**Kick-off: six-axis arc welding robot arm**

Our cell builders weld frames, brackets and pipe for small workshops that can no longer find enough welders. They need a floor-mounted six-axis MIG welding robot that they can bolt into a standard cell. We plan 1,500 a year.

What it has to do:

- Reach 1.4 m from the column axis to the wrist centre, with 10 kg at the tool flange.
- Turn at least 150° to each side about the column. The three main axes must reach 150°/s and the wrist axes 180°/s.
- Repeat within ±0.1 mm.
- Carry its own welding kit: feeder, torch, laser seam tracker and a 15 kg S300 spool of 1.2 mm wire. Welding current is 250 A at 60 % duty.
- Work inside crowded fixtures. The torch's supply must not sweep about or snag.

What it has to fit:

- The cells' floor plates have four M16 anchors on a 284 mm square.
- The cabinet supplies 220 V. The six motors may total 6.6 kW.
- The complete robot, with a full spool, may weigh 220 kg at most.
- It stands in spatter, grinding dust and drips: IP54.

Safety and service:

- ISO 10218-1 applies. The hard stops of the three main axes must stop the arm at full speed, stretched out and loaded, even with the drives dead.
- Cables, and whatever a crash uses up, must be replaceable with the base still bolted down.

Cost: €6,000 factory cost for the arm, without cabinet and welding kit. The customer compares us with a second-hand robot, so this figure matters as much as the reach.

Processes and suppliers are open. Please come back with a layout, the drive sizing and an honest list of what is still unproven.

# The design

**Reach, and what the shoulder must hold**

I start with the links. The shoulder axis J2 stands 160 mm in front of the column and 450 mm up. The main arm is 615 mm long; the forearm's axis lies 195 mm above the elbow and runs 605 mm to the wrist centre. Stretched out, that gives 160 + 615 + √(195² + 605²) = 1,411 mm.

J2 has the hardest static job. With estimated masses, the moment is 25 kg at 0.3 m, 35 kg at 0.65 m, 9 kg at 1.03 m, 2.5 kg at 1.25 m and the payload at 1.45 m. That is 57 kg m, or about 560 N m. A size 60 cycloidal reducer is rated at 600 N m and 1,500 N m peak. A 7.7 N m motor through 102:1 gives 787 N m before losses, so the reducer is the limit.

The thin margin decides two things. The loaded spool and its hub weigh 16.7 kg; on the elbow they would add 16.7 × 9.81 × 0.6 = 98 N m and overload J2, so they go on the waist. Only the feeder rides on the elbow, close to the torch. And the elbow is cast in aluminium: some 8 kg would become 21 kg in iron, another 77 N m.

The peak leaves 940 N m to accelerate about 65 kg m² (an estimate): 14 rad/s², so 0.2 s to full speed. At 169°/s the motor turns at 2,880 rpm, above the 2,480 rpm at which 7.7 N m makes 2 kW, so it must be bought with that headroom.

J1 gets the same motor and reducer. J3 needs only about 150 N m to hold the forearm and load, so a size 42 reducer, rated at 412 N m, is ample. A smaller motor would do there too. I still use the 2 kW one: one motor, one drive and one spare for three axes, bought 4,500 a year. At J3's 105:1 it must reach 2,960 rpm. The price is a motor of 8.2 kg at the elbow.

For J1 I weigh a hollow reducer, with the cables up its middle, against a solid one with the motor on the axis. The hollow one needs an offset motor and a further gear stage. The cost aim decides for the solid one. The cables then roll in two U-shaped loops round the pedestal inside the base, the arm's own cables and the welding supply in separate lanes.

**Getting the torch cable through the wrist**

A torch cable outside the forearm is cheap, but it sweeps through the fixtures. So it runs inside: through J4, between two forearm cheeks 106 mm apart, and out through the flange. The cable is 26 mm thick and the J4 passage 50 mm.

A motor in line with J4 would block that passage. It therefore sits beside the barrel and drives a hollow 50:1 strain-wave unit by a 32 to 50 tooth belt. The unit is at the barrel's rear, and a hollow shaft carries the forearm from it. A 105 × 130 × 13 bearing supports this shaft at the nose, about 110 mm from the unit's own bearing. The overhung forearm, wrist and payload make roughly 80 N m there, so the unit's bearing holds 80 / 0.11 = 730 N, and the nose bearing carries that plus their weight, 210 N. The room round the shaft, 126 mm across, holds the wrist's own harness in a rolling loop, which allows ±190°.

J5 and J6 have 100 W motors in the forearm's root, with belts in the cheeks. J5 uses an 80:1 strain-wave unit and is rated at 22 N m. With the payload's centre 100 mm beyond the flange it needs 10 × 9.81 × 0.2 = 20 N m, and the wrist's own weight adds about 1 N m. J4, rated at 35 N m, sees the same load when the wrist is bent square. J6 must stay hollow, so three spur gears lead down one ear to a hypoid pinion and ring, 40:1. It is rated at 11 N m, which is 10 kg at 112 mm off its axis.

The torch stands on a phenolic adapter. One ring of screws holds the adapter, another the torch, and no metal passes through. The welding lead is 50 mm²: 250 A at 60 % duty is about 190 A continuous, or 3.8 A/mm².

**Castings and sheet**

Base, waist and main arm are iron; elbow, forearm and wrist housing are A356. All six are cast. Their closed shapes, with cable rooms and reducer seats, would need many welded plates and then the same machining. At 1,500 a year the patterns are soon paid for, while die-casting tools of this size are not. Most machined faces get 2.5 mm of stock. The main arm is a box with 8 mm walls, 124 mm wide at its waist; J2's peak over a section modulus of about 78 cm³ gives 19 MPa; the stress from the far harder blow of a stop is still to be calculated. Flat covers and brackets are laser-cut, which needs no tooling.

**Stopping a dead arm**

At 2.95 rad/s, J2 carries ½ × 65 × 2.95² = 283 J. I allow polyurethane 1.3 J/cm³. A solid 50 × 50 buffer would take 128 J, so J2 gets a 70 × 65 buffer each way: 225 cm³, 293 J. The front one sits in a pocket of the waist, nearly square to the arm's flank as they meet. Each is held by a shoulder screw whose sunk head is the final metal stop. J3's lower stop is a 63 × 32 buffer, good for 120 J against 100 J.

At J3's upper stop there is no room for such a buffer, so a soft steel pin folds instead. J1 also has a pin, flat and of tough 42CrMo4, which meets a block under the waist at 168.5°. The drive's peak puts 1,500 / 0.087 = 17 kN on it. At 21 mm above the foot of its 15 × 20 mm section that is 480 MPa, against a yield of about 750 MPa when quenched and tempered. In a crash it should fold at about 3,500 N m. A hatch in the base gives access to it and to the cable loops.

**Assembly**

The J1 loops are tied in the open base. Both shoulder reducers are bolted to the waist, the waist is lowered, and its J1 carrier is screwed on from below. Then come the J1 and J2 motors, the main arm, the elbow with its J4 unit, the J3 motor and the forearm. The wrist is built on a bench and slid between the cheeks. The feeder, the harnesses, the wrist motors, the covers and the rest of the welding kit follow.

**Check against the brief**

The changes asked for below aren't yet in the model that follows, and they hold up its release.

- Reach: met, 1,411 mm.
- Payload: within the ratings by estimate, but not yet shown, with its centre up to about 100 mm ahead of the flange and close to the flange's axis. The torch and tracker count as part of the 10 kg, and J2 and J5 have only about 6 % in hand on estimated masses. The parts must be weighed and both sums redone.
- Turning and speed: met by the drives' ratings, ±167°; 169°/s on the main axes, and 220°/s on the slowest wrist axis.
- Repeatability: to be tested. Cycloidal and strain-wave gears are chosen for it, but J6's spur and hypoid gears have backlash.
- Welding kit and current: carried; the lead's heating is to be tested.
- Torch supply: met from the feeder to the torch, where it runs inside; missed behind the feeder. The wire hose and the welding lead loop outside the main arm, and the seam tracker's lead outside the wrist; these can catch. Hose and welding lead need slack for J2 and J3 to turn, so a sprung guide must draw it in close to the arm, and the tracker's lead must pass through the hollow wrist beside the torch cable; whether the slack stays clear of the fixtures in every pose, and whether the tracker's lead fits there, has to be tried.
- Floor plate: met, four 18 mm holes on 284 mm.
- Power: met, 3 × 2 + 0.4 + 2 × 0.1 = 6.6 kW at 220 V.
- Mass: met by estimate, 170 + 28 = 198 kg against 220 kg.
- IP54: missed at the feeder, whose case has open 4 mm vent slots; these must be closed or filtered. The rest is to be tested. Drives have lip seals and O-rings; the open waist drains.
- Hard stops and ISO 10218-1: missed at J2 and J3 by these sums, else to be tested. The arm's weight raises J2's worst case to an estimated 356 J and J3's to 141 J, above my buffer allowance, so the buffers are squeezed harder and renewed afterwards. The J1 pin takes 280 J in 7 mm, but J1 carries more than J2's 283 J, so it must fold further. A J2 or J3 crash may also tilt the reducer bearings slightly past their momentary rating. I have the controller cut a drive that goes on pushing against a stop. J2's buffers must grow beyond 356 / 1.3 = 274 cm³ and J3's beyond 141 / 1.3 = 108 cm³, in length, which costs some swing: the masses are estimates, and a longer buffer lets the arm fall further. The length that allows for this and also spares the reducer bearings, and the full fold of the J1 pin and of J3's upper pin, have to be worked out.
- Service: met by the layout for buffers, pins and all cables but those that run through the J1 loops; drawing new ones in through the hatch is to be tried. A new J1 reducer does mean lifting the robot, which the brief rules out after a crash; a calculation must show that the reducer outlasts one.
- Cost: not costed; the parts list must be priced against the €6,000 before release. The solid J1, the shared motor, the sand castings and the laser-cut sheet serve it; the J4 unit, built to order, works against it.

Two more weak spots come from my own trade-offs and stay open. The cable loops at J1, J2 and J4, and the tracker's lead at J5, flex tighter than is advised, so they are wearing parts. Cables made for such bends must be found, or the loops widened, and their life tested. And the two hoisting eyes lie behind and below the centre of mass: without a third sling leg round the shoulder the robot tips. A printed sign, glued to the hoist plate between the eyes, therefore shows the folded pose and all three legs. A trial lift just off the floor must show that the robot hangs steady in them; if not, the eyes must move forward and up.

design.py (build123d, millimetres) builds the pieces and their assembly, and ends with product, the parts list, where each made piece names the folder of its shop programs. Its other words: bodies: what moves as one, the first standing still; joins: how the copies of a body hold; joints: a tree, each at 0 in the pose drawn; couples: gears, screws, belts and cables; cables: drawn only; order: each copy with the way it comes from, and how far; show: about six seconds of the product at work; stands: false if it is held, hung or bolted down; mounted: what a wall, door or bench holds; yearly: how many are made in a year; spec: the ratings, loads, sizes and flows of such a product; drives: what moves each axis; tools: tool points with their payload; unit: two parts of one bought reducer or screw; harnesses: wires and cables with their ends, holds and runs, cut to length. Part 1 of 5:

FILE: design.py
"""Six-axis hollow-wrist arc welding robot: 1.4 m reach, 10 kg, with feeder, spool, torch and seam tracker."""
from collections import namedtuple
from functools import cache
from math import acos, asin, atan2, cos, copysign, degrees, dist, hypot, pi, radians, sin, tan

from build123d import *


# An outline is a chain of circles (u, v, radius), anticlockwise, joined by their tangents; a negative radius is hollow.
# u and v are y and z across X, x and z across Y, x and y across Z. The robot faces -x; its left is -y.

SHOULDER_OUT, SHOULDER_UP = 160, 450
ARM_LENGTH = 615
ELBOW_RISE = 195
FOREARM_LENGTH = 605
FLANGE_OUT = 100
LEAN, PITCH, ROLL, BEND, TWIST = -4.5, -10.5, -33, -75.5, -10
RANGES = {"J1": (-167, 167), "J2": (-155, 90), "J3": (-80, 100), "J4": (-190, 190), "J5": (-130, 105), "J6": (-210, 210)}
J2_AT = (-SHOULDER_OUT, SHOULDER_UP)
J3_AT = (0, ARM_LENGTH)
J4_AT = (0, ELBOW_RISE)
CENTRE = (0, 0)

# ---- Shop sizes
STOCK = 2.5  # on each machined face of a casting
DRAFT, LEAST_DRAFT = 1.5, 1.1
LEAD_IN = 0.6
EDGE_BREAK = 0.3  # chamfer on the open edges of the castings' machined faces; it is cut but not drawn
FIT = 0.04  # off the diameter of a spigot
PRESS = 0.02  # interference of a dowel, or of a bearing ring in aluminium
RING_PRESS = 0.01  # of a bearing ring on steel
OVERSIZE = 0.3  # of a rubber-covered seal
RING_ROOM = 1.6  # for a 2 mm O-ring
FOAM, GASKET = 1.5, 1  # a gasket free, and squeezed down to the spacer rings on its screws
NIP = 0.2  # a clamped bearing ring stands this far out of its seat
WASHER = (4.3, 9, 0.8)  # ISO 7089
RING_LUG = 0.8  # thickness of a wire's ring terminal
Thread = namedtuple("Thread", "pitch drill clear head key")
THREADS = {3: Thread(0.5, 2.5, 3.4, 5.5, 2.5), 4: Thread(0.7, 3.3, 4.5, 7, 3), 5: Thread(0.8, 4.2, 5.5, 8.5, 4), 6: Thread(1, 5, 6.6, 10, 5),
           8: Thread(1.25, 6.8, 9, 13, 6), 10: Thread(1.5, 8.5, 11, 16, 8), 12: Thread(1.75, 10.2, 13.5, 18, 10),
           20: Thread(1.5, 18.5, 22, 30, 17), 24: Thread(1, 23, 26, 36, 19)}  # ISO 261, 273, 4762
Diamond = namedtuple("Diamond", "d shank head land play")
CARRIER_PIN, COVER_PIN = Diamond(8, 9.5, 10.5, 2.2, 0.03), Diamond(4, 5.5, 3.5, 1, 0.02)  # diamond locating pins; the play comes off the head

# ---- Servo motors, with the usual 130, 60 and 40 mm flanges; lengths from the mounting face
Servo = namedtuple("Servo", "frame pilot spigot circle hole shaft reach flange stator brake length cap box mouth")
SERVO_130 = Servo(130, 110, 5, 145, 9, 22, 45, 12, 98, 138, 165, 88, 24, -5)
SERVO_60 = Servo(60, 50, 3, 70, 5.5, 14, 30, 7, 58, 92, 118, 52, 14, -4)
SERVO_40 = Servo(40, 30, 2.5, 46, 4.5, 8, 25, 5, 52, 98, 110, 36, 10, -10)

# ---- Cycloidal reducers; stations from the motor's mounting face
Cycloid = namedtuple("Cycloid", "flange body carrier nose seat back tail output case_circle case_count case_screw out_circle out_count out_screw ratio")
RV_60 = Cycloid(183, 150, 130, 27, 42, 62, 70, 82, 168, 16, 8, 96, 8, 12, 102.17)
RV_42 = Cycloid(159, 128, 108, 23, 31, 47, 54, 76, 145, 16, 6, 78, 8, 10, 105)
MOTOR_WALL = 15
DOWEL_R, DOWEL_ANGLE = 28, 22.5  # a carrier's dowel stands midway between two of its screws
INPUT_SEAL = (35, 52, 7)  # DIN 3760
HUB_RING = 40  # keeps the grease from the carrier screws
MOTOR_RING_SEAT = SERVO_130.pilot + 5.5  # an O-ring round the pilot seals the motor's flange

# ---- Stop buffers of J2 and J3. Each is held by an ISO 7379 shoulder screw, whose sunk head is the metal stop at the end of the stroke.
Buffer = namedtuple("Buffer", "d high edge shoulder grip head head_high key thread reach")
J2_BUFFER, J3_BUFFER = Buffer(70, 65, 3, 16, 30, 24, 11, 8, 12, 18), Buffer(63, 32, 2, 12, 10, 18, 9, 6, 10, 16)
BUFFER_PLAY = 1  # of a buffer's bore and counterbore round its screw

# ---- Base
FOOT, FOOT_HIGH, ANCHORS = 340, 24, 284
DRUM_R, DRUM_HIGH, DRUM_FLOOR = 161, 163, 12
PEDESTAL_R, SHELF, POST_R, POST_HIGH, BOLT_ROOM = 97, 62, 73, 84, 50
BOX_END, BOX_WIDE, BOX_HIGH, BOX_WALL = 285, 190, 140, 8
BOX_FLANGE = (224, 154, 22)
TERMINAL_SCREWS = [(y, z) for y in (-101, 101) for z in (14, 77, 140)]
CABLE_WAY = (148, 112)  # from the terminal box into the drum, wide enough for a hand
BOARD_AT, BATTERY_FACE = (214, 76), 98  # the battery lid on the box's right side
HATCH, HATCH_OPENING, HATCH_HOLES = (88, 87), (76, 60), (68, 73.5)
LOOP_LANES, LOOP_BASE, LOOP_WAIST = (112, 139), -45, -55  # radii of the trunk's and the welding lead's rolling loops, and the angles of their ties
LOOP_ROOM_R, LOOP_COVE, SILL = 151, 4, 16  # the loops' room; its sills keep drip water from the terminal box
DIVIDER_R, DIVIDER_RIB, LANES_SPAN = 127, (4, 6), (112, 328)  # the wall between the two lanes, and the arc over which the loops roll
DRUM_HATCH_AT, DRUM_HATCH_FACE = (22, 72), 172  # on the right side, for the loops and the stop pin
DRUM_LID, DRUM_OPENING, DRUM_HOLES = (140, 134), (112, 112), (126, 118)
RIM_SEAL_R, SEAL_TRACK, TRACK_WIDE = 152, 167, 20  # the lip seal between drum and waist
DRAINS, DRAIN_D = [(-r, 0) for r in LOOP_LANES], 8
STOP_R, STOP_WIDE, STOP_SPAN, STOP_FOOT, STOP_GRIP, TOOTH_HIGH, STOP_AT = 87, 22, 58, 12, 4, 25, 168.5  # J1 stop block
PIN_WIDE, PIN_THICK, PIN_TOP, PIN_FOOT = 15, 20, 82, (56, 18, 55)  # the flat J1 stop pin; its foot's width, bottom and top
ZERO_PIN, ZERO_KEY = 6, 4  # J1 to J3 are mastered with a 6 mm pin; J4 and J6 with a 4 mm key, J5 with a 4 mm pin
J1_ZERO, J1_ZERO_TOP = (180, 0), 160
BASE_BOND, WAIST_BOND, ARM_BOND = (232, -14), (104, 52), (8, 330)  # earthing screws

# ---- Waist; tub rows are height, radius, reach of the nose
TUB = [(166, 160, 160), (230, 162, 166), (300, 164, 188), (370, 166, 224), (450, 168, 250)]
TUB_WALL, TUB_FLOOR, RIM = 10, 178, 286
RIM_LEFT = [(-262, 462), (-243, 422), (-213, 378), (-170, 340), (-118, 314), (-60, 297), (40, RIM)]
RIM_RIGHT = [(-262, 264), (-140, 266), (-50, 277), (40, RIM)]
TOWER_LEFT, TOWER_RIGHT, TOWER_BACK = -4, 58, -76
BARREL_R, BARREL_LEFT, BARREL_RIGHT = 98, -8, 62
J1_FACE, J2_FACE = 157, 8
J1_MOUTH = RV_60.back - 1
J1_PORTS, J1_PORT_R, J2_VENT = (0, 90), 73, 28.5  # grease goes in at one port of a reducer and out at the other
SPOOL_PAD = (-30, 128, -168)  # front, rear, face
SPOOL_SCREWS = [(x, z) for x in (3, 104) for z in (188, 250)]
HOIST_X, HOIST_THICK, HOIST_TOE = 72, 5, 128
TUB_COVER_R, TUB_COVER_FRONT = 165, 102  # the hoist plate's foot covers the tub's rear
HOIST_SCREWS = [(104, -146), (104, -102), (104, 80), (104, 102)]
CLIP_PAD, TRUNK_CLIP, TRUNK_SLOPE = 167, (-35, 248), 127
FRONT_SEAT, FRONT_TILT = (-118, 111, 204), -66  # the front buffer's seat lies square to the main arm's flank
FRONT_LUG, POCKET_R, POCKET_COVE = (76, 75), 49, 8  # the lug, across and long; the pocket in the tub's wall leaves the buffer room to bulge
REAR_SEAT, REAR_POST_TOP, REAR_POST_R, REAR_RIB = (26, 115), 309, 36, 18  # the rear buffer's post stands on the tub's wall and on a rib
DUCT_MOUTH, DUCT_TURN, DUCT_SLOPE, DUCT_BORE = (120, 26, 198), -12, 30, (56, 32)  # the cables climb through the floor
FLOOR_TIE = (40, -112)  # holds the J2 cables on the tub's floor
MOTOR_PIT, KERB, SCUPPER = 142, 6, (-120, 12)  # a kerb keeps the floor's water from the J1 motor's pit; y and bore of the left outlet

# ---- Main arm; origin on J2
ARM_OUTLINE = [(0, 0, 98), (378, 175, -305), (462, 460, -400), (0, ARM_LENGTH, 76), (-462, 460, -400), (-378, 175, -305)]
ARM_INNER, ARM_PARTING, ARM_OUTER, ARM_HUB_OUTER, ARM_WALL = 81, 92, 141, 148, 8
ARM_WEBS = (115, 117)  # faces under the carrier screws
ARM_WELLS = (122, 100)
ARM_WINDOW = (48, 118, 528)
ARM_COVER = (78, 262, 398)
ARM_TIES, ARM_TIE_FACE = (276, 384), 100
LUG_WIDE, LUG_HIGH, LUG_HOLE = 32, 30, 18
ARM_LUGS = (61, 67)  # faces of the mastering lugs

# ---- Elbow; origin on J3; neck rows are height, front, rear, left, right
J3_FACE, ELBOW_HUB_R, ELBOW_HUB = 25, 86, (10, 66)
NECK = [(-62, -50, 24, 18, 61), (-36, -87, 16, 2, 62), (0, -122, -2, -16, 63), (45, -163, -36, -35, 63), (90, -203, -68, -49, 63), (135, -226, -62, -62, 63),
        (175, -226, -56, -69, 62), (215, -222, -70, -56, 50)]
ELBOW_NOSE, ELBOW_R, ELBOW_TAIL_R = -229, 76, 66
J4_MOTOR = (-109, ELBOW_RISE)
CASE_FRONT, CASE_FLOOR, CASE_BACK, CASE_COVER = -82, -74, -47, -31
ROLL_BELT = CASE_FLOOR + 3
CASE_OUTLINE = [(*J4_AT, 66), (*J4_MOTOR, 47)]
CASE_SCREWS = [(-149, ELBOW_RISE)] + [(y, ELBOW_RISE + side * z) for y, z in ((-108, 40), (-20, 56), (51, 30)) for side in (1, -1)]
GLAND_AT, GLAND_FACE, GLAND_D = (-105, 47), -41, 64
JUNCTION = (-220, -90, 118, 246)
JUNCTION_FACE, JUNCTION_ENTRY = 128, (-143, 103)
ENTRY_THREAD, ELBOW_BONDS, ELBOW_BOND_FACE = 32, [(-166, 234), (-144, 234)], 110
J3_SEAT, J3_TILT, J3_LUG = (-89, 110, 88), 165, (64, 20, 144)  # square to the main arm's flank; the lug's width, its least thickness and the top of its back
J3_TIE = (168, 122)  # where the lug's web meets the hub
J3_STOP, J3_STOP_SEAT, J3_STOP_PAD, J3_STOP_TIE = (99, 46), 46, (48, 52), (2, 54)  # the upper stop; its pad's width and top, and where that meets the hub
J3_PIN_THREAD, J3_PIN_COLLAR, J3_PIN_HEAD = (20, 20), (32, 5), (18, 5)  # the stop's pin, across and long; its head is a hexagon
J3_PIN_NECK = (16, 12, 20)  # across at the collar and under the head, and long
J3_VENT = 43.5
HUB_TAB_R, HUB_TAB_ANGLE = 108, 38  # a second, lower lug behind the mastering lug
TOP_PADS, TOP_FACE = [(x, y) for x in (-160, -104) for y in (-26, 26)], 276
FEEDER_SCREWS = [(118, 64), (118, 24), (90, 10)]
# The J4 unit sits at the barrel's rear and drives the forearm by a hollow shaft. The wrist's harness rolls in the room round that shaft.
J4_SEAT, J4_FRONT, J4_OUTPUT, J4_INPUT = -86, -124, -126, -54  # strain-wave unit
J4_BODY_D, J4_PILOT_D, J4_CIRCLE, J4_OUTPUT_D, J4_BORE, TUBE_D, TUBE_BORE = 124, 80, 98, 86, 57, 55, 50
SHAFT_FACE, SHAFT_D, SHAFT_FLANGE, SHAFT_SPIGOT, B_6821 = -233, 60, 7, (61, 8), (105, 130, 13)  # the hollow shaft, and its bearing in the nose
ROLL_ROOM_D, ROLL_ROOM_FRONT, ROLL_WALL, ROLL_WINDOW = 126, -212, 7, (-164, -120, 125, 184)  # the room, and its window to the junction box
ROLL_TIE, ROLL_TIE_FACE, SHAFT_TIE_R, SHAFT_TIE_ANGLE = (-131, 198), 72, 49, 0  # the loop's fixed and moving tie
HARNESS_WAY = (40, 15, 40)  # through the shaft's flange and the forearm's root: width, height, and rise above J4

# ---- Forearm; origin on J5
CHEEK = [(0, 3, 58), (225, -297, -300), (343, 20, 18), (343, 90, 18), (200, -342, 450)]
CHEEK_INNER, CHEEK_FLOOR, CHEEK_BOSS, MOTOR_PAD, CHEEK_RIM, COVER_TOP = 53, 59, 62, 68, 79, 102
COVER_SCREWS = [(-49, 10), (46, 72), (135, 95), (249, 99), (256, 12), (103, -13), (348, 98), (-48, -8)]
ROOT_FACE, ROOT_SEAT, FORK_END = 375, 350, 220
ROOT_CIRCLE, ARCH, THROAT_BLEND = 72, 42, 9
ROOT_PLAY = 0.1  # of the hollow shaft in the root's milled recess
ROOT_RECESS, ROOT_SUNK = 83, 6.5  # the root screws' heads are sunk in one ring, not in counterbores
CHAMBER = (227, 349, 47, 99)
CHAMBER_AT, CHAMBER_SEAT, CHAMBER_LID, CHAMBER_OPENING, CHAMBER_HOLES = (284, 0), 41, (72, 84), (46, 72), (60, 64)  # the hatch under the wrist motors
FOREARM_BOND, FOREARM_BOND_FACE = (290, -26), 91
J5_ZERO = (42, -19)  # in line with the flange pointing straight down
ZERO_PLUG_SHANK, ZERO_PLUG_HEAD = (4.6, 5), (7, 4)  # the rubber plug in the cheek's mastering hole, across and long
J5_MOTOR, J6_MOTOR = (325, 68), (255, 68)
PLATE_SLOTS, PLATE_THICK = [(-42, 8), (-14, -32), (14, -32)], 5
LEAD_SOCKET, CHEEK_TIE, EAR_TIE = (290, 27), (230, 20), (-25, 12)
LEAD_EXIT = 155  # the tracker lead's angled plug is turned toward the right cheek
HARNESS_WINDOW = (296, 349, 47, 72)  # in the left wall of the chamber, where the harness passes the J5 motor
PULLEY_Y, PULLEY_WIDE, BELT_WIDE = 78, 15, 9
Pulley = namedtuple("Pulley", "pitch teeth bore flanges")
J4_PULLEYS, WRIST_PULLEYS = (Pulley(5, 32, 14, 2), Pulley(5, 50, 64, 1)), (Pulley(3, 32, 8, 2), Pulley(3, 40, 8, 1))  # HTD

# ---- Wrist; origin on J5, flange toward -z
EAR = [(0, 0, 44), (-20, -58, 26), (42, -62, 14)]
EAR_INNER, WRIST_HALF, WRIST_FRONT, WRIST_BACK, WRIST_TOP, WRIST_BOTTOM = 29, 50, -60, 59, -45, -86
EAR_RIM, EAR_PANEL = 2, [(0, 0, 39), (-35, -39, 4), (43, -39, 4)]  # each ear's inner face lies within a rim
WRIST_BOSS = (30, -76, -62)  # round the grease port: width, bottom and face
J5_OUTPUT = 47
GEAR_FLOOR, GEAR_FACE, GEAR_COVER_FACE, GEAR_WIDE = -35.5, -43, -51, 6
BACKLASH = 0.06
PINION_TEETH, IDLER_TEETH, HYPOID_OFFSET, HYPOID_RATIO = 24, 43, 29, 40  # module 1
B_708, PINION_BEARINGS = (8, 22, 7), (42, -42.5)  # the hypoid pinion's angular-contact pair, and the y of each one's right face
GEAR_COVER_SCREWS, GEAR_COVER_PINS = [(-31, 16), (29, 20), (-28, -56), (49, -62)], [(-27, -30), (38, -8)]
PINION_SEAL, RELIEF_AT = (8, 16, 7), (0, -37)  # DIN 3760; grease goes in at the hypoid ring and out on top of the left ear
WRIST_PLATE, WRIST_PLATE_SCREWS = 5, 72
FLANGE_D, FLANGE_BORE, FLANGE_CIRCLE = 80, 45, 66

# ---- Torch and tracker; origin on the flange
ADAPTER_THICK, ADAPTER_LINER = 16, 56.5
ADAPTER_GRIP, ADAPTER_SPIGOT, MOUNT_GRIP = 6, (50, 3), 7
NECK_D, NECK_TOP, NECK_KNEE, NECK_BEND = 20, -160, -440, 30
NOZZLE_START, NOZZLE_END, WIRE_TIP = 42, 120, 135  # from the knee
CLAMPS, CLAMP_THICK, CLAMP_HALF = (-378, -428), 10, 15
TRACKER, TRACKER_HEEL = (102, 36, 66), (-68, -390)
BAR_THICK, BAR_TOP, BAR_BOTTOM, BAR_SCREWS = 8, 72, -136, (-12, -62)

# ---- Wire supply; the feeder's sizes are in the elbow's frame
FEEDER = (5, 228, -45, 76, 128, 284)
FEEDER_ROLLS, FEEDER_HINGES, LID_HINGE = (104, 172), (64, 182), (24, 291)
FEEDER_BOLTS = [(x, y) for x in (95, 195) for y in (-24, 0)]
FEEDER_TERMINAL = (46, 166)
BRACKET_THICK, INSULATOR = 4, 3
SPOOL_AT, SPOOL_D, SPOOL_WIDE, SPOOL_INNER, SPOOL_PLATE = (254, 346), 300, 100, -194, 6
COIL_D = 272
GUIDE = (331, -246, 548)


# ======== Sketching and feature helpers
WAYS = {"+X": Vector(1, 0, 0), "-X": Vector(-1, 0, 0), "+Y": Vector(0, 1, 0), "-Y": Vector(0, -1, 0), "+Z": Vector(0, 0, 1), "-Z": Vector(0, 0, -1)}
CUT, KEEP, ASIDE = Mode.SUBTRACT, Mode.INTERSECT, Mode.PRIVATE


def point(axis, level, at=CENTRE):
    u, v = at
    return Vector({"X": (level, u, v), "Y": (u, level, v), "Z": (u, v, level)}[axis[-1]])


def across(axis, level):
    return Plane(point(axis, level), x_dir=point(axis, 0, (1, 0)), z_dir=WAYS[{"X": "+X", "Y": "-Y", "Z": "+Z"}[axis[-1]]])


def seat(way, level, at=CENTRE, turn=0):
    """The place of something that stands on a face which looks that way."""
    return Plane(point(way, level, at), x_dir=point(way, 0, polar(1, turn)), z_dir=WAYS[way]).location


def polar(r, angle, at=CENTRE):
    return at[0] + r * cos(radians(angle)), at[1] + r * sin(radians(angle))


def ring(d, count, start=0, at=CENTRE):
    return [polar(d / 2, start + 360 * k / count, at) for k in range(count)]


def square(side, at=CENTRE):
    return ring(side * 2 ** 0.5, 4, 45, at)


def disc(d, at=CENTRE):
    return [(*at, d / 2)]


def rect(u0, u1, v0, v1, r=0):
    return list(dict.fromkeys([(u0 + r, v0 + r, r), (u1 - r, v0 + r, r), (u1 - r, v1 - r, r), (u0 + r, v1 - r, r)]))


def centred(wide, high, r=0, at=CENTRE):
    return rect(at[0] - wide / 2, at[0] + wide / 2, at[1] - high / 2, at[1] + high / 2, r)


def rounded(corners):
    """The outline of a polygon whose corners (u, v, radius) are rounded."""
    circles = []
    for a, b, c in zip(corners[-1:] + corners, corners, corners[1:] + corners):
        back, on = (Vector(a[:2]) - Vector(b[:2])).normalized(), (Vector(c[:2]) - Vector(b[:2])).normalized()
        middle = Vector(b[:2]) + (back + on).normalized() * (b[2] / sin(acos(back.dot(on)) / 2))
        circles.append((middle.X, middle.Y, copysign(b[2], on.cross(back).Z)))
    return circles


def inset(outline, by):
    return [(u, v, r - by) for u, v, r in outline]


def swung(outline, angle):
    return [(*polar(hypot(u, v), degrees(atan2(v, u)) + angle), r) for u, v, r in outline]


def tangents(outline):
    """For each circle of an outline: where it is reached, and where it is left."""
    lines = []
    for a, b in zip(outline, outline[1:] + outline):
        out = degrees(atan2(b[1] - a[1], b[0] - a[0]) - acos((a[2] - b[2]) / dist(a[:2], b[:2])))
        lines.append((polar(a[2], out, a), polar(b[2], out, b)))
    return [(lines[k - 1][1], lines[k][0]) for k in range(len(outline))]


def profile(outline, plane=Plane.XY):
    with BuildSketch() as sketch:
        if len(outline) == 1:
            with Locations(outline[0][:2]):
                Circle(outline[0][2])
        else:
            ends = tangents(outline)
            with BuildLine():
                for k, (reached, left) in enumerate(ends):
                    straight = Line(ends[k - 1][1], reached)
                    if outline[k][2]:
                        TangentArc(reached, left, tangent=straight % 1)
            make_face()
    return plane * sketch.face()


def pad(axis, start, end, outline, draft=0, edge=0, mode=Mode.ADD):
    """Extrudes an outline from start to end, with draft, and rounds its far edge."""
    face, way = profile(outline, across(axis, start)), point(axis, end - start)
    if draft:
        far = profile(inset(outline, way.length * tan(radians(draft))), across(axis, end))
        solid = Solid.make_loft([face.outer_wire(), far.outer_wire()], ruled=True)
    else:
        solid = Solid.extrude(face, way)
    if edge:
        solid = solid.fillet(edge, solid.faces().sort_by(Axis((0, 0, 0), way))[-1].edges())
    return solid if mode == ASIDE else add(solid, mode=mode)


def parted(axis, parting, low, high, outline, draft=2):
    """A solid with draft both ways from a parting; a negative draft makes a cutter that leaves draft."""
    halves = [pad(axis, parting, end, outline, draft, mode=ASIDE) for end in (low, high) if end != parting]
    return halves[0] + halves[1:]


def turned(points, place=Location(), mode=Mode.ADD):
    """Revolves a section of (radius, height) about the z axis of a place."""
    solid = place * Solid.revolve(Face(Wire.make_polygon([(r, 0, z) for r, z in dict.fromkeys(points)])), 360, Axis.Z)
    return solid if mode == ASIDE else add(solid, mode=mode)


def sector(inner, outer, low, high, start, end, mode=Mode.ADD):
    """A part of a ring about z, from one angle to another."""
    add(Rot(0, 0, start) * Solid.revolve(profile(rect(inner, outer, low, high), Plane.XZ), end - start, Axis.Z), mode=mode)


def sleeve(bore, d, low, high, edge=0):
    return [(bore / 2, low), (d / 2 - edge, low), (d / 2, low + edge), (d / 2, high - edge), (d / 2 - edge, high), (bore / 2, high)]


def oval(z, front, rear, left, right, full, widest):
    """A level section of a loft; full is 0.55 for an ellipse and 1 for nearly a rectangle."""
    mid = (left + right) / 2
    poles = [Vector(*p, z) for p in ((rear, mid), (widest, right), (front, mid), (widest, left))]
    corners = [Vector(*p, z) for p in ((rear, right), (front, right), (front, left), (rear, left))]
    return Wire([Edge.make_bezier(a, a + (c - a) * full, b + (c - b) * full, b) for a, c, b in zip(poles, corners, poles[1:] + poles)])


def blend(part, radius):
    """Fillets the seam that the last feature made."""
    fillet(part.edges(Select.NEW), radius)


# Machining: each cut is made from the side that "way" names, on a face at "level".
Facing = namedtuple("Facing", "name way level outline high", defaults=[STOCK + 0.5])  # takes off what stands above the level
Bore = namedtuple("Bore", "name way level at d depth raw fit", defaults=[0, False])  # raw: the hole that is there before
Drilled = namedtuple("Drilled", "name way level at d depth head sunk", defaults=[0, 0])  # head without sunk: a countersink
Tapped = namedtuple("Tapped", "name way level at d depth")
Reamed = namedtuple("Reamed", "name way level at d depth")


def drill_point(d, depth):
    return [(d / 2, -depth), (0, -depth - d / 2 * tan(radians(20)))]


def before_reaming(d):
    return round(d) - (0.2 if d < 13 else 0.25)


def hole_section(cut):
    r = cut.d / 2
    if isinstance(cut, Bore):
        return [(0, 0), (r + LEAD_IN * cut.fit, 0), (r, -LEAD_IN * cut.fit), (r, -cut.depth), (0, -cut.depth)]
    if isinstance(cut, Tapped):
        thread = THREADS[cut.d]
        return [(0, 0), (r, 0), (r, -cut.depth), (thread.drill / 2, -cut.depth), *drill_point(thread.drill, cut.depth + 2 * thread.pitch)]
    if isinstance(cut, Reamed):
        drill = before_reaming(cut.d)
        return [(0, 0), (r, 0), (r, -cut.depth), (drill / 2, -cut.depth), *drill_point(drill, cut.depth + 1)]
    mouth = [(cut.head / 2, 0), (cut.head / 2, -cut.sunk), (r, -cut.sunk or r - cut.head / 2)] if cut.head else [(r, 0)]
    return [(0, 0), *mouth, *drill_point(cut.d, cut.depth + 0.3)]


def machine(*cuts, frame=Location()):
    chips = []
    for cut in cuts:
        if isinstance(cut, Facing):
            chips.append(pad(cut.way, cut.level, cut.level + cut.high * sum(WAYS[cut.way]), cut.outline, mode=ASIDE))
        else:
            chips += [turned(hole_section(cut), seat(cut.way, cut.level, at), ASIDE) for at in ([cut.at] if isinstance(cut, Bore) else cut.at)]
    add([frame * chip for chip in chips], mode=CUT)


def pierce(axis, start, end, d, places):
    add([pad(axis, start, end, disc(d, at), mode=ASIDE) for at in places], mode=CUT)


def heads(cut, grip=0):
    """The places of the screws of a pattern of holes, grip above its face."""
    return [seat(cut.way, cut.level, at) * Pos(0, 0, grip) for at in cut.at]


def threads(*cuts):
    return [{"male": False, "d": cut.d, "pitch": THREADS[cut.d].pitch, "from": place.position, "to": (place * Pos(0, 0, -cut.depth)).position}
            for cut in cuts if isinstance(cut, Tapped) for place in heads(cut)]


# ======== Castings
def other(way):
    return {"+": "-", "-": "+"}[way[0]] + way[1]


def drive_room(rv, place, mouth):
    """The rooms of a cycloidal reducer and its input gear, as they are cast."""
    radii, floors = (18, 55 - STOCK, rv.body / 2 - STOCK, rv.flange / 2 - STOCK), [z + STOCK for z in (-8, MOTOR_WALL, rv.nose - 1, rv.seat, mouth)]
    steps = [p for r, low, high in zip(radii, floors, floors[1:]) for p in ((r - (high - low) * tan(radians(2)), low), (r, high))]
    turned([(0, floors[0]), *steps, (0, floors[-1])], place, CUT)


def case_holes(rv, at=CENTRE):
    return ring(rv.case_circle, rv.case_count, 180 / rv.case_count, at)


def vent(joint, way, level, at, depth):
    return [Drilled(joint + " vent", way, level, [at], 5, depth), Tapped(joint + " vent plug", way, level, [at], 8, 10)]


def drive_seats(joint, rv, way, face, at, mouth, sunk):
    """The seats of a 130 motor, its seal and its reducer; way points from the motor to the output."""
    def level(station):
        return face + station * sum(WAYS[way])
    return [Facing(joint + " motor face", other(way), face, centred(134, 134, 20, at), sunk),
            Bore(joint + " motor ring", other(way), face, at, MOTOR_RING_SEAT, RING_ROOM, 36),
            Bore(joint + " motor pilot", other(way), level(RING_ROOM), at, SERVO_130.pilot, 6 - RING_ROOM, 36, True),
            Bore(joint + " seal seat", other(way), level(6), at, INPUT_SEAL[1], INPUT_SEAL[2], 36, True),
            Bore(joint + " shaft hole", other(way), level(13), at, 42, 5, 36),
            Tapped(joint + " motor screws", other(way), face, ring(SERVO_130.circle, 4, 45, at), 8, 16),
            Facing(joint + " mouth", way, level(mouth), disc(rv.flange + 20, at)),
            Bore(joint + " flange recess", way, level(mouth), at, rv.flange + 1, mouth - rv.seat, rv.flange - 2 * STOCK),
            Bore(joint + " case pilot", way, level(rv.seat), at, rv.body, rv.seat - rv.nose + 1, 100, True),
            Bore(joint + " grease room", way, level(rv.nose - 1), at, 110, rv.nose - 1 - MOTOR_WALL, 36),
            Tapped(joint + " case screws", way, level(rv.seat), case_holes(rv, at), rv.case_screw, 2 * rv.case_screw + 2)]


def key_slot(start, end, v=0):
    return rect(start, end, v - ZERO_KEY / 2, v + ZERO_KEY / 2, ZERO_KEY / 2)


def buffer_seat(buffer, outline, level=0, at=CENTRE):
    return [Facing("buffer seat", "+Z", level, outline, 2 * STOCK), Tapped("buffer screw", "+Z", level, [at], buffer.thread, buffer.reach + 3)]


def by_name(*cuts):
    return {cut.name: cut for cut in cuts}


BASE_TIES, WAIST_TIES = ([polar(r, angle) for r in LOOP_LANES] for angle in (LOOP_BASE, LOOP_WAIST))
PIN_SEAT, PIN_SCREWS = STOP_R - PIN_THICK / 2, [(side * PIN_FOOT[0] / 4, 37) for side in (1, -1)]
J1_OUTPUT = J1_FACE - RV_60.output
BASE_CUTS = by_name(
    Facing("sole", "-Z", 0, rect(-FOOT / 2 - 5, BOX_END + 10, -FOOT / 2 - 5, FOOT / 2 + 5, 11)),
    Facing("bolt seats", "-Z", BOLT_ROOM, disc(122)),
    Drilled("carrier screws", "-Z", BOLT_ROOM, ring(RV_60.out_circle, RV_60.out_count), 13.5, J1_OUTPUT - BOLT_ROOM + STOCK),
    Facing("drum rim", "+Z", DRUM_HIGH, disc(2 * DRUM_R + 4)),
    Facing("post", "+Z", POST_HIGH, disc(2 * POST_R + 6)),
    Bore("carrier pilot", "+Z", POST_HIGH, CENTRE, RV_60.carrier, POST_HIGH - J1_OUTPUT, 0, True),
    Bore("O-ring recess", "+Z", J1_OUTPUT, CENTRE, HUB_RING + 4, RING_ROOM),
    Reamed("dowel", "+Z", J1_OUTPUT, [polar(DOWEL_R, DOWEL_ANGLE)], CARRIER_PIN.d, 11),
    *[Bore(f"anchor seat {k + 1}", "+Z", FOOT_HIGH, at, 36, 2) for k, at in enumerate(square(ANCHORS))],
    Drilled("anchors", "-Z", 0, square(ANCHORS), 18, FOOT_HIGH),  # for M16
    Tapped("tie mounts and earth", "-Z", 0, [*BASE_TIES, BASE_BOND], 4, DRUM_FLOOR + 2),
    Facing("drain groove", "-Z", 3, rect(-FOOT / 2 - 10, DRAINS[0][0] + 7, -7, 7, 7)),
    Drilled("drains", "-Z", 3, DRAINS, DRAIN_D, DRUM_FLOOR - 3),
    Facing("drum hatch seat", "+Y", DRUM_HATCH_FACE, centred(DRUM_LID[0] + 20, DRUM_LID[1] + 26, 10.5, DRUM_HATCH_AT)),
    Tapped("drum hatch screws", "+Y", DRUM_HATCH_FACE, [c[:2] for c in centred(*DRUM_HOLES, 0, DRUM_HATCH_AT)], 5, 10),
    Facing("stop pin pocket", "+Y", PIN_SEAT, rect(-PIN_FOOT[0] / 2, PIN_FOOT[0] / 2, PIN_FOOT[1], SHELF + 12, 10.5), PIN_THICK + 2),
    Tapped("stop pin screws", "+Y", PIN_SEAT, PIN_SCREWS, 10, 18),
    Reamed("mastering hole", "+Z", J1_ZERO_TOP, [J1_ZERO], ZERO_PIN, 12),
    Facing("battery lid seat", "+Y", BATTERY_FACE, centred(HATCH[0] + 9, HATCH[1] + 11, 10.5, BOARD_AT)),
    Tapped("battery lid screws", "+Y", BATTERY_FACE, [c[:2] for c in centred(*HATCH_HOLES, 0, BOARD_AT)], 4, 7),
    Facing("terminal face", "+X", BOX_END, rect(-120, 120, -10, 162, 11)),
    Tapped("terminal screws", "+X", BOX_END, TERMINAL_SCREWS, 5, 11))


@cache
def base_casting():
    wide, high, thick = BOX_FLANGE
    with BuildPart() as base:
        pad("Z", -STOCK, DRUM_HIGH + STOCK, disc(2 * DRUM_R), 1)
        pad("Z", -STOCK, BOX_HIGH, rect(60, BOX_END - 8, -BOX_WIDE / 2, BOX_WIDE / 2, 12), 1, 8)
        fillet([e for e in base.edges(Select.NEW) if e.center().Z > 0], 7)
        ledge = [(-FOOT / 2, -FOOT / 2, 26), (FOOT / 2, -FOOT / 2, 26), (FOOT / 2, 2 - wide / 2, 20), (BOX_END, 2 - wide / 2, 8)]  # the foot runs on beside the box
        pad("Z", -STOCK, FOOT_HIGH, rounded(ledge + [(x, -y, r) for x, y, r in ledge[::-1]]), 2, 5)
        fillet([e for e in base.edges(Select.NEW) if e.center().Z > 0], 2.5)
        pad("X", BOX_END + STOCK, BOX_END - thick, rounded([(-wide / 2, -STOCK, 0), (wide / 2, -STOCK, 0), (wide / 2 - 3, high, 10), (3 - wide / 2, high, 10)]))
        x, half, top = DRUM_HATCH_AT[0], DRUM_LID[0] / 2 + 1, DRUM_HATCH_AT[1] + DRUM_LID[1] / 2 + 1
        pad("Y", 120, DRUM_HATCH_FACE + STOCK, rounded([(x - half - 3, -STOCK, 0), (x + half + 3, -STOCK, 0), (x + half, top, 8), (x - half, top, 8)]))
        # the ring-shaped room in which the cables roll, round the pedestal
        add(Solid.revolve(profile(rounded([(0, J1_OUTPUT + STOCK, 0), (62, J1_OUTPUT + STOCK, 0), (62.5, POST_HIGH + STOCK, 0), (POST_R, POST_HIGH + STOCK, 0),
                                           (POST_R + 1, SHELF, 1.5),
                                           (PEDESTAL_R - 1, SHELF, 3), (PEDESTAL_R + 1, DRUM_FLOOR, LOOP_COVE), (LOOP_ROOM_R, DRUM_FLOOR, LOOP_COVE),
                                           (LOOP_ROOM_R, 170, 0), (0, 170, 0)]), Plane.XZ), 360, Axis.Z), mode=CUT)
        sector(DIVIDER_R - DIVIDER_RIB[0], DIVIDER_R, DRUM_FLOOR - 1, DRUM_FLOOR + DIVIDER_RIB[1], *LANES_SPAN)
        pad("Z", -STOCK, BOLT_ROOM - STOCK, disc(2 * PEDESTAL_R - 24), 3, 12, CUT)
        pad("Z", BOLT_ROOM, -STOCK, rect(-40, 40, 62, 89, 6), 2)  # boss behind the stop pin
        pad("Z", BOX_HIGH - 2, J1_ZERO_TOP, disc(24, J1_ZERO), 5, 2)
        pad("Y", BOX_WIDE / 2 - 5, BATTERY_FACE + STOCK, centred(HATCH[0] + 2, HATCH[1] + 2, 8, BOARD_AT))
        pad("Y", BOX_WIDE / 2 - 15, BATTERY_FACE + 5, centred(*HATCH_OPENING, 4, BOARD_AT), mode=CUT)
        pad("X", DRUM_R + 4, BOX_END + 5, rect(BOX_WALL + 2 - BOX_WIDE / 2, BOX_WIDE / 2 - BOX_WALL - 2, DRUM_FLOOR, BOX_HIGH - BOX_WALL, 10), mode=CUT)
        pad("X", 112, DRUM_R + 10, rect(-CABLE_WAY[0] / 2, CABLE_WAY[0] / 2, SILL, DRUM_FLOOR + CABLE_WAY[1], 14), mode=CUT)
        pad("Y", 115, DRUM_HATCH_FACE + 5, centred(*DRUM_OPENING, 8, DRUM_HATCH_AT), mode=CUT)
    return base.part


def make_base():
    with BuildPart() as base:
        add(base_casting())
        machine(*BASE_CUTS.values())
    return base.part


J1_DRIVE, J2_DRIVE, J3_DRIVE = seat("-Z", J1_FACE), seat("+Y", J2_FACE, J2_AT), seat("+Y", J3_FACE)
J1_PAD = rect(-60.5, 68, -68, 68, 31.5)  # short on the side where the shoulder overhangs it
LOOP_D, TRUNK_D, BRANCH_D, WELD_D, WRIST_D = 26, 21, 15, 18, 11  # bundles: the trunk below and above the tub, to J3 and J4, the welding supply, the wrist's
TUB_WINDOW = rect(36, 118, TUB_FLOOR - 1, 228, 10)  # cables and water leave on the right
DUCT = Rot(0, 0, DUCT_TURN) * Pos(DUCT_MOUTH) * Rot(DUCT_SLOPE - 90, 0, 0)
DUCT_OUTLINE, DUCT_LANES = centred(*DUCT_BORE, DUCT_BORE[1] / 2), (-11, 15)
WAIST_CUTS = by_name(
    *drive_seats("J1", RV_60, "-Z", J1_FACE, CENTRE, J1_MOUTH, TUB_FLOOR - J1_FACE),
    Facing("J1 motor face", "+Z", J1_FACE, J1_PAD),
    Bore("J1 motor pilot", "+Z", J1_FACE, CENTRE, SERVO_130.pilot, 6),
    *drive_seats("J2", RV_60, "+Y", J2_FACE, J2_AT, BARREL_RIGHT - J2_FACE, J2_FACE - BARREL_LEFT),
    *[Bore(f"grease way {k + 1}", "-Z", J1_FACE - RV_60.nose + 1, polar(J1_PORT_R - 9.5, a), 22, RV_60.nose - 1 - MOTOR_WALL) for k, a in enumerate(J1_PORTS)],
    *[Bore(f"plug seat {k + 1}", "+Z", TUB_FLOOR + KERB, polar(J1_PORT_R + 4, a), 22, TUB_FLOOR + KERB - J1_FACE + 2) for k, a in enumerate(J1_PORTS)],
    Tapped("J1 grease ports", "+Z", J1_FACE - 2, [polar(J1_PORT_R, a) for a in J1_PORTS], 10, 16.5),
    *vent("J2", "+X", BARREL_R + 1 - SHOULDER_OUT, (J2_VENT, SHOULDER_UP), 45),
    Tapped("loop ties", "-Z", TUB[0][0], WAIST_TIES, 4, 7),
    Tapped("tie mount and earth", "+Z", TUB_FLOOR + KERB, [FLOOR_TIE, WAIST_BOND], 4, 9),
    Drilled("pit drain", "-X", -PEDESTAL_R - 1, [(0, J1_FACE)], DRAIN_D, PEDESTAL_R + 3 - MOTOR_PIT / 2),  # drips into the drum, which drains in turn
    Drilled("scupper", "+X", SPOOL_PAD[1] + 2, [(SCUPPER[0], TUB_FLOOR + SCUPPER[1] / 2 - 1)], SCUPPER[1], TUB_WALL + 5),
    Reamed("J1 mastering hole", "-Z", SEAL_TRACK + 1, [J1_ZERO], ZERO_PIN, 17),
    *buffer_seat(J2_BUFFER, centred(2 * REAR_POST_R + 12, 110, 11, REAR_SEAT), REAR_POST_TOP, REAR_SEAT),
    Facing("left hoist seat", "+Z", RIM + 2, rect(78, 134, -170, -78, 11)),
    Facing("right hoist seat", "+Z", RIM + 2, rect(78, 134, 60, 122, 11)),
    Tapped("hoist screws", "+Z", RIM + 2, HOIST_SCREWS, 8, 14),
    Reamed("J2 mastering hole", "+Y", 54, [(-SHOULDER_OUT, SHOULDER_UP + BARREL_R + LUG_HOLE)], ZERO_PIN, 35),
    Facing("spool pad", "-Y", SPOOL_PAD[2], rect(SPOOL_PAD[0] - 8, SPOOL_PAD[1] + 8, 160, 280, 11)),
    Tapped("spool screws", "-Y", SPOOL_PAD[2], SPOOL_SCREWS, 8, 13),
    Facing("clip seat", "+Y", CLIP_PAD, disc(84, TRUNK_CLIP)),
    Tapped("clip screw", "+Y", CLIP_PAD, [TRUNK_CLIP], 5, 9))
FRONT_STOP, FRONT_STOP_CUTS = Pos(FRONT_SEAT) * Rot(0, FRONT_TILT, 0), buffer_seat(J2_BUFFER, disc(FRONT_LUG[0] + 1))


def tub(wall=0):
    return Solid.make_loft([oval(z, 1.15 * wall - nose, r - wall, wall - r, r - wall, 0.552, 0) for z, r, nose in TUB])


def above_rim(curve, start, end):
    with BuildSketch(across("Y", start)) as sketch:
        with BuildLine():
            Spline(*curve, tangents=[Vector(curve[1]) - Vector(curve[0]), (1, 0)])
            Polyline(curve[-1], (200, RIM), (200, 480), (curve[0][0], 480), curve[0])
        make_face()
    return Solid.extrude(sketch.sketch.face(), (0, end - start, 0))


def lug(r, at=CENTRE, way=1):
    """A mastering lug that stands out from a hub of radius r."""
    corners = [(-LUG_WIDE / 2 - 4, r - 8, 2), (LUG_WIDE / 2 + 4, r - 8, 2), (LUG_WIDE / 2 - 3, r + LUG_HIGH, 4), (3 - LUG_WIDE / 2, r + LUG_HIGH, 4)]
    return rounded([(at[0] + way * u, at[1] + way * v, radius) for u, v, radius in corners])


def buffer_pocket(wall=0):
    """The front buffer's pocket, which is open to the rim, or the outside of its wall."""
    r = POCKET_R + wall
    return FRONT_STOP * pad("Z", FRONT_LUG[1], STOCK - wall, rect(-r, 2 * r + 10, -r, r, r), DRAFT, POCKET_COVE + wall, ASIDE)


def front_lug():
    d, long = FRONT_LUG
    with BuildPart() as boss:
        add(FRONT_STOP * pad("Z", STOCK, -long, disc(d), -DRAFT, mode=ASIDE) - tub(4))
        add(buffer_pocket(TUB_WALL) & tub(2))
        add(FRONT_STOP * pad("Z", 0, -2 * J2_BUFFER.reach, disc(4 * J2_BUFFER.thread), 5, 8, ASIDE))
        pad("Z", SEAL_TRACK + 1, RIM, rect(-300, 0, TOWER_RIGHT - 4, 300), mode=KEEP)
    return boss.part


def rear_post():
    (x, y), r, top = REAR_SEAT, REAR_POST_R, REAR_POST_TOP + STOCK
    with BuildPart() as post:
        pad("X", x - r - 1, x + r + 1, rounded([(y + 55, 232, 0), (y + 55, top, 0), (y - r - 1, top, 0), (y - r - 1, RIM + 6, 0)]))
        pad("Z", TUB_FLOOR, top, rect(x - r, x + r, y - r, y + 100, r), mode=KEEP)
        pad("X", x - REAR_RIB, x, rect(PEDESTAL_R - 7, y + 55, TUB_FLOOR - 1, RIM))
        add(tub(2), mode=KEEP)
        pierce("Z", RIM - 20, top, 27, [polar(J1_PORT_R + 4, J1_PORTS[1])])  # the way down to the grease plug
    return post.part


@cache
def tub_room():
    front, rear, face = SPOOL_PAD
    with BuildPart() as room:
        add(tub(TUB_WALL))
        pad("Z", 170, 300, rect(front + 50, rear - TUB_WALL, face + 21, -40, 12))
        pad("Z", 100, TUB_FLOOR, centred(600, 600), mode=CUT)
        for wall in (TOWER_LEFT, TOWER_RIGHT - 14):  # the tower's two cheeks
            pad("Y", wall, wall + 14, rect(-300, TOWER_BACK, 100, 500), mode=CUT)
        pad("Z", RIM - 22, 310, rect(84, 170, -170, -84, 8), mode=CUT)
        pad("Z", RIM - 22, 310, rect(84, 170, 66, 170, 8), mode=CUT)
    return room.part

@cache
def waist_casting():
    (front, rear, face), pit = SPOOL_PAD, centred(MOTOR_PIT, MOTOR_PIT, 24)
    with BuildPart() as waist:
        add(tub())
        pad("Z", TUB[0][0], 310, rounded([(front + 34, face + 2, 20), (rear, face + 2, 20), (rear + 3, -40, 20), (front + 34, -40, 20)]))
        add(tub_room(), mode=CUT)
        add(front_lug())
        add(buffer_pocket(), mode=CUT)
        add([above_rim(RIM_LEFT, -200, TOWER_LEFT), above_rim(RIM_RIGHT, TOWER_RIGHT, 200)], mode=CUT)
        pad("Y", TOWER_LEFT, TOWER_RIGHT, rect(0, 200, RIM, 480), mode=CUT)
        fillet([e for e in waist.edges() if e.bounding_box().min.Z > RIM - 1 and e.center().Y < -50 and e.center().X < 0], 4)
        pad("Y", BARREL_RIGHT + STOCK, BARREL_LEFT, disc(2 * BARREL_R, J2_AT), -LEAST_DRAFT, 8)
        pad("Z", TUB_FLOOR - 2, J1_FACE - J1_MOUTH - STOCK, disc(2 * PEDESTAL_R + 2), 1)
        blend(waist, LOOP_COVE)
        pad("Y", 20, 54, lug(BARREL_R, J2_AT), DRAFT)
        blend(waist, 5)
        pad("Y", face + 14, face - STOCK, rect(front, rear - 6, 169, 270, 12), 3)
        pad("Y", 150, CLIP_PAD + STOCK, disc(58, TRUNK_CLIP), 5)
        blend(waist, 4)
        pad("Z", RIM - 5, RIM + 2 + STOCK, rect(86, 122, -160, -86, 8), 3)
        pad("Z", RIM - 5, RIM + 2 + STOCK, rect(86, 118, 68, 113, 8), 3)
        add(rear_post())
        pad("Z", SEAL_TRACK + 1, SEAL_TRACK + 17, rect(DRUM_R - 16, J1_ZERO[0] + 11, -11, 11, 11), edge=2)  # mastering lug of J1
        add((DUCT * pad("Z", -80, 0, inset(DUCT_OUTLINE, -6), mode=ASIDE)) & pad("Z", TUB_FLOOR - 4, RIM, disc(2 * DRUM_R - 8), mode=ASIDE))
        for outline in (inset(pit, -KERB), disc(26, WAIST_BOND), disc(30, FLOOR_TIE), *(disc(22 + 2 * KERB, polar(J1_PORT_R + 4, a)) for a in J1_PORTS)):
            pad("Z", TUB_FLOOR - 1, TUB_FLOOR + KERB, outline, 5)
        pad("Z", TUB_FLOOR + KERB + 1, J1_FACE - 2, pit, DRAFT, mode=CUT)
        pad("Z", J1_FACE - 3, J1_FACE + STOCK, inset(J1_PAD, 0.3), 2)
        pad("Z", J1_FACE + 5, J1_FACE - 6, disc(70), mode=CUT)
        pad("Y", BARREL_LEFT - 1, J2_FACE - STOCK, centred(129, 129, 18, J2_AT), DRAFT, mode=CUT)
        pad("Y", -120, BARREL_LEFT, centred(138, 138, 22, J2_AT), mode=CUT)
        drive_room(RV_60, J1_DRIVE, J1_MOUTH)
        drive_room(RV_60, J2_DRIVE, BARREL_RIGHT - J2_FACE)
        add(DUCT * pad("Z", -100, 4, DUCT_OUTLINE, mode=ASIDE), mode=CUT)
        add(Rot(0, 0, DUCT_TURN) * pad("Z", DRUM_HIGH, TUB_FLOOR + 4, centred(DUCT_BORE[0] - 4, 24, 11, (DUCT_MOUTH[0], -3)), mode=ASIDE), mode=CUT)  # blunts the duct's sill
        turned([(150.3, SEAL_TRACK), (150.6, SEAL_TRACK - STOCK), (159.4, SEAL_TRACK - STOCK), (159.7, SEAL_TRACK)])
        pad("Y", 96, 175, TUB_WINDOW, mode=CUT)
    return waist.part


def make_waist():
    with BuildPart() as waist:
        add(waist_casting())
        machine(*WAIST_CUTS.values())
        machine(*FRONT_STOP_CUTS, frame=FRONT_STOP)
        turned(sleeve(2 * TUB[0][1] - TRACK_WIDE, 2 * TUB[0][1] + TRACK_WIDE, DRUM_HIGH, SEAL_TRACK), mode=CUT)
    return waist.part


def arm_hub(joint, rv, at, output, web, well, outer):
    return [Facing(joint + " inner face", "-Y", ARM_INNER - 1, disc(rv.carrier + 24, at)),
            Bore(joint + " carrier pilot", "-Y", ARM_INNER - 1, at, rv.carrier, output - ARM_INNER + 1, 0, True),
            Facing(joint + " O-ring recess", "-Y", output + RING_ROOM, disc(HUB_RING + 4, at)),
            Reamed(joint + " dowel", "-Y", output, [polar(DOWEL_R, DOWEL_ANGLE, at)], CARRIER_PIN.d, 11),
            Facing(joint + " cap seat", "+Y", outer + 1, disc(well + 34, at)),
            Facing(joint + " screw seats", "+Y", web, disc(well, at), outer + 1 - web),
            Drilled(joint + " carrier screws", "+Y", web, ring(rv.out_circle, rv.out_count, 0, at), THREADS[rv.out_screw].clear, web - output),
            Tapped(joint + " grease port", "+Y", web, [at], 10, web - output + 3),
            Tapped(joint + " cap screws", "+Y", outer + 1, ring(well + 14, 4, 45, at), 4, 8)]


ARM_COVER_OUTLINE = rect(-ARM_COVER[0] / 2, ARM_COVER[0] / 2, *ARM_COVER[1:], 8)
ARM_CUTS = by_name(
    *arm_hub("J2", RV_60, CENTRE, J2_FACE + RV_60.output, ARM_WEBS[0], ARM_WELLS[0], ARM_HUB_OUTER),
    *arm_hub("J3", RV_42, J3_AT, J3_FACE + RV_42.output, ARM_WEBS[1], ARM_WELLS[1], ARM_OUTER),
    Facing("cover seat", "+Y", ARM_OUTER + 1, inset(ARM_COVER_OUTLINE, -4)),
    Tapped("cover screws", "+Y", ARM_OUTER + 1, [c[:2] for c in ARM_COVER_OUTLINE], 4, 12),
    Tapped("tie mounts and earth", "+Y", ARM_TIE_FACE, [*((0, z) for z in ARM_TIES), ARM_BOND], 4, 8),
    Reamed("J2 mastering hole", "-Y", ARM_LUGS[0], [(0, BARREL_R + LUG_HOLE)], ZERO_PIN, 12),
    Reamed("J3 mastering hole", "-Y", ARM_LUGS[1], [(0, ARM_LENGTH - ELBOW_HUB_R - LUG_HOLE)], ZERO_PIN, 12))


def arm_skin(wall=0):
    """The main arm's outside, or the room inside its walls."""
    outline = inset(ARM_OUTLINE, wall)
    with BuildPart() as arm:
        pad("Y", ARM_PARTING, ARM_HUB_OUTER + 5, outline, DRAFT)
        pad("X", -120, 120, rounded([(ARM_HUB_OUTER - wall, -120, 0), (170, -120, 0), (170, 720, 0), (ARM_OUTER - wall, 720, 0), (ARM_OUTER - wall, 230, 400),
                                     (ARM_HUB_OUTER - wall, 140, 400)]), mode=CUT)
        fillet([e for e in arm.edges() if e.bounding_box().min.Y > ARM_PARTING + 5 and not (e.geom_type == GeomType.LINE and abs(e.center().X) < 1)],
               12 - 0.8 * wall)
        pad("Y", ARM_PARTING, ARM_INNER + wall, outline, DRAFT, 0 if wall else 7)
    return arm.part


@cache
def arm_room():
    wide, low, high = ARM_WINDOW
    with BuildPart() as room:
        add(arm_skin(ARM_WALL))
        pad("Y", 70, 160, rect(-120, 120, 84, ARM_LENGTH - 70), mode=KEEP)
        pad("Y", 110, 160, rect(-wide / 2, wide / 2, low, high, 20))
        for z in ARM_TIES:
            pad("Y", ARM_INNER, ARM_TIE_FACE, disc(34, (0, z)), 8, 2, CUT)
        pad("Y", ARM_INNER, ARM_TIE_FACE, disc(20, ARM_BOND), 8, 1, CUT)
    return room.part


@cache
def main_arm_casting():
    with BuildPart() as arm:
        add(arm_skin())
        pad("Y", ARM_OUTER - 3, ARM_OUTER + 1 + STOCK, inset(ARM_COVER_OUTLINE, -1), 5)
        for rv, at, face, web, well, outer in ((RV_60, CENTRE, J2_FACE, ARM_WEBS[0], ARM_WELLS[0], ARM_HUB_OUTER),
                                               (RV_42, J3_AT, J3_FACE, ARM_WEBS[1], ARM_WELLS[1], ARM_OUTER)):
            pad("Y", outer - 3, outer + 1 + STOCK, disc(well + 27, at), 5)
            pad("Y", ARM_INNER + 3, ARM_INNER - 1 - STOCK, disc(rv.carrier + 18, at), 5)
            pad("Y", outer + 4, web + STOCK, disc(well - 2 * STOCK, at), 3, 3, CUT)
            pad("Y", ARM_INNER - 4, min(face + rv.output - STOCK, ARM_PARTING - 1), disc(rv.carrier - 2 * STOCK, at), 3, 3, CUT)
        for z, face in zip((BARREL_R + 5, ARM_LENGTH - ELBOW_HUB_R - 5 - LUG_HIGH), ARM_LUGS):  # mastering lugs
            pad("Y", ARM_INNER + 3, face, rect(-LUG_WIDE / 2, LUG_WIDE / 2, z, z + LUG_HIGH, 6), 5, 2)
            blend(arm, 6)
        add(arm_room(), mode=CUT)
    return arm.part


def make_main_arm():
    with BuildPart() as arm:
        add(main_arm_casting())
        machine(*ARM_CUTS.values())
    return arm.part


JUNCTION_OUTLINE = rect(*JUNCTION, 34)
JUNCTION_OUTLINE[1] = (JUNCTION[1] - 14, JUNCTION[2] + 14, 14)
JUNCTION_SCREWS = [polar(c[2] - 8, 225 + 90 * k, c) for k, c in enumerate(JUNCTION_OUTLINE)]
J4_AXIS = seat("+X", 0, J4_AT)
ELBOW_CUTS = by_name(
    *drive_seats("J3", RV_42, "+Y", J3_FACE, CENTRE, ELBOW_HUB[1] - J3_FACE, STOCK + 0.5),
    *vent("J3", "+Z", ELBOW_HUB_R + 1, (0, J3_VENT), 33),
    Facing("feeder lug", "-Y", J3_FACE, rect(72, 136, -12, 82, 11), 16),
    Tapped("feeder screws", "-Y", J3_FACE, FEEDER_SCREWS, 8, 15),
    Facing("gland seat", "-Y", GLAND_FACE, disc(GLAND_D + 3, GLAND_AT), 14),
    Tapped("gland screws", "-Y", GLAND_FACE, ring(52, 4, 10, GLAND_AT), 4, 9),
    Facing("J4 motor face", "-Y", -77, rect(CASE_FRONT - 24, CASE_FRONT, ELBOW_RISE - 46, ELBOW_RISE + 46, 10.5), 70),
    Reamed("mastering hole", "-Y", 22, [(0, -ELBOW_HUB_R - LUG_HOLE)], ZERO_PIN, 35),
    Facing("J4 mastering slot", "-Y", 2 - ELBOW_R, key_slot(ELBOW_NOSE - 5, ELBOW_NOSE + 12, ELBOW_RISE)),
    Facing("stop seat", "+Y", J3_STOP_SEAT, disc(J3_PIN_COLLAR[0] + 1, J3_STOP), J3_STOP_PAD[1] - J3_STOP_SEAT + 1),
    Tapped("stop pin", "+Y", J3_STOP_SEAT, [J3_STOP], J3_PIN_THREAD[0], J3_STOP_SEAT - J3_FACE + 4),
    Tapped("earth screws", "+Y", ELBOW_BOND_FACE, ELBOW_BONDS, 4, 8),
    Facing("junction rim", "+Y", JUNCTION_FACE, inset(JUNCTION_OUTLINE, -4)),
    Tapped("junction screws", "+Y", JUNCTION_FACE, JUNCTION_SCREWS, 4, 10),
    Tapped("pulley access", "+Y", CASE_OUTLINE[0][2], [(ROLL_BELT + PULLEY_WIDE / 2, ELBOW_RISE)], 8, 9.5),
    Facing("nose", "-X", ELBOW_NOSE, disc(2 * ELBOW_R + 40, J4_AT), 2 * STOCK),
    Bore("J4 bearing seat", "-X", ELBOW_NOSE, J4_AT, B_6821[1], B_6821[2] + 0.5, ROLL_ROOM_D - 2 * STOCK, True),  # the outer ring floats
    Bore("loop room", "-X", ELBOW_NOSE, J4_AT, ROLL_ROOM_D, J4_SEAT - ELBOW_NOSE, ROLL_ROOM_D - 2 * STOCK),
    Bore("J4 pilot", "-X", J4_SEAT, J4_AT, J4_PILOT_D, CASE_FLOOR - J4_SEAT + 1, J4_PILOT_D - 2 * STOCK, True),
    Facing("belt case rim", "+X", CASE_BACK, inset(CASE_OUTLINE, -4)),
    Drilled("J4 case screws", "+X", CASE_FLOOR, ring(J4_CIRCLE, 8, 0, J4_AT), 6.6, CASE_FLOOR - J4_SEAT, 11, 6),
    Tapped("loop tie", "+Y", ROLL_TIE_FACE, [ROLL_TIE], 4, 6.1),
    Facing("entry seat", "-Z", JUNCTION[2], disc(42, JUNCTION_ENTRY)),
    Bore("entry", "-Z", JUNCTION[2], JUNCTION_ENTRY, ENTRY_THREAD + 0.4, 7),
    Bore("J4 motor hole", "+X", CASE_FLOOR, J4_MOTOR, 57, 12.5),
    Tapped("J4 motor screws", "+X", CASE_FLOOR, ring(SERVO_60.circle, 4, 45, J4_MOTOR), 4, 12),
    Tapped("belt cover screws", "+X", CASE_BACK, CASE_SCREWS, 4, 10),
    Facing("accessory pads", "+Z", TOP_FACE, rect(-184, -82, -48, 48, 11)),
    Tapped("accessory holes", "+Z", TOP_FACE, TOP_PADS, 6, 10))
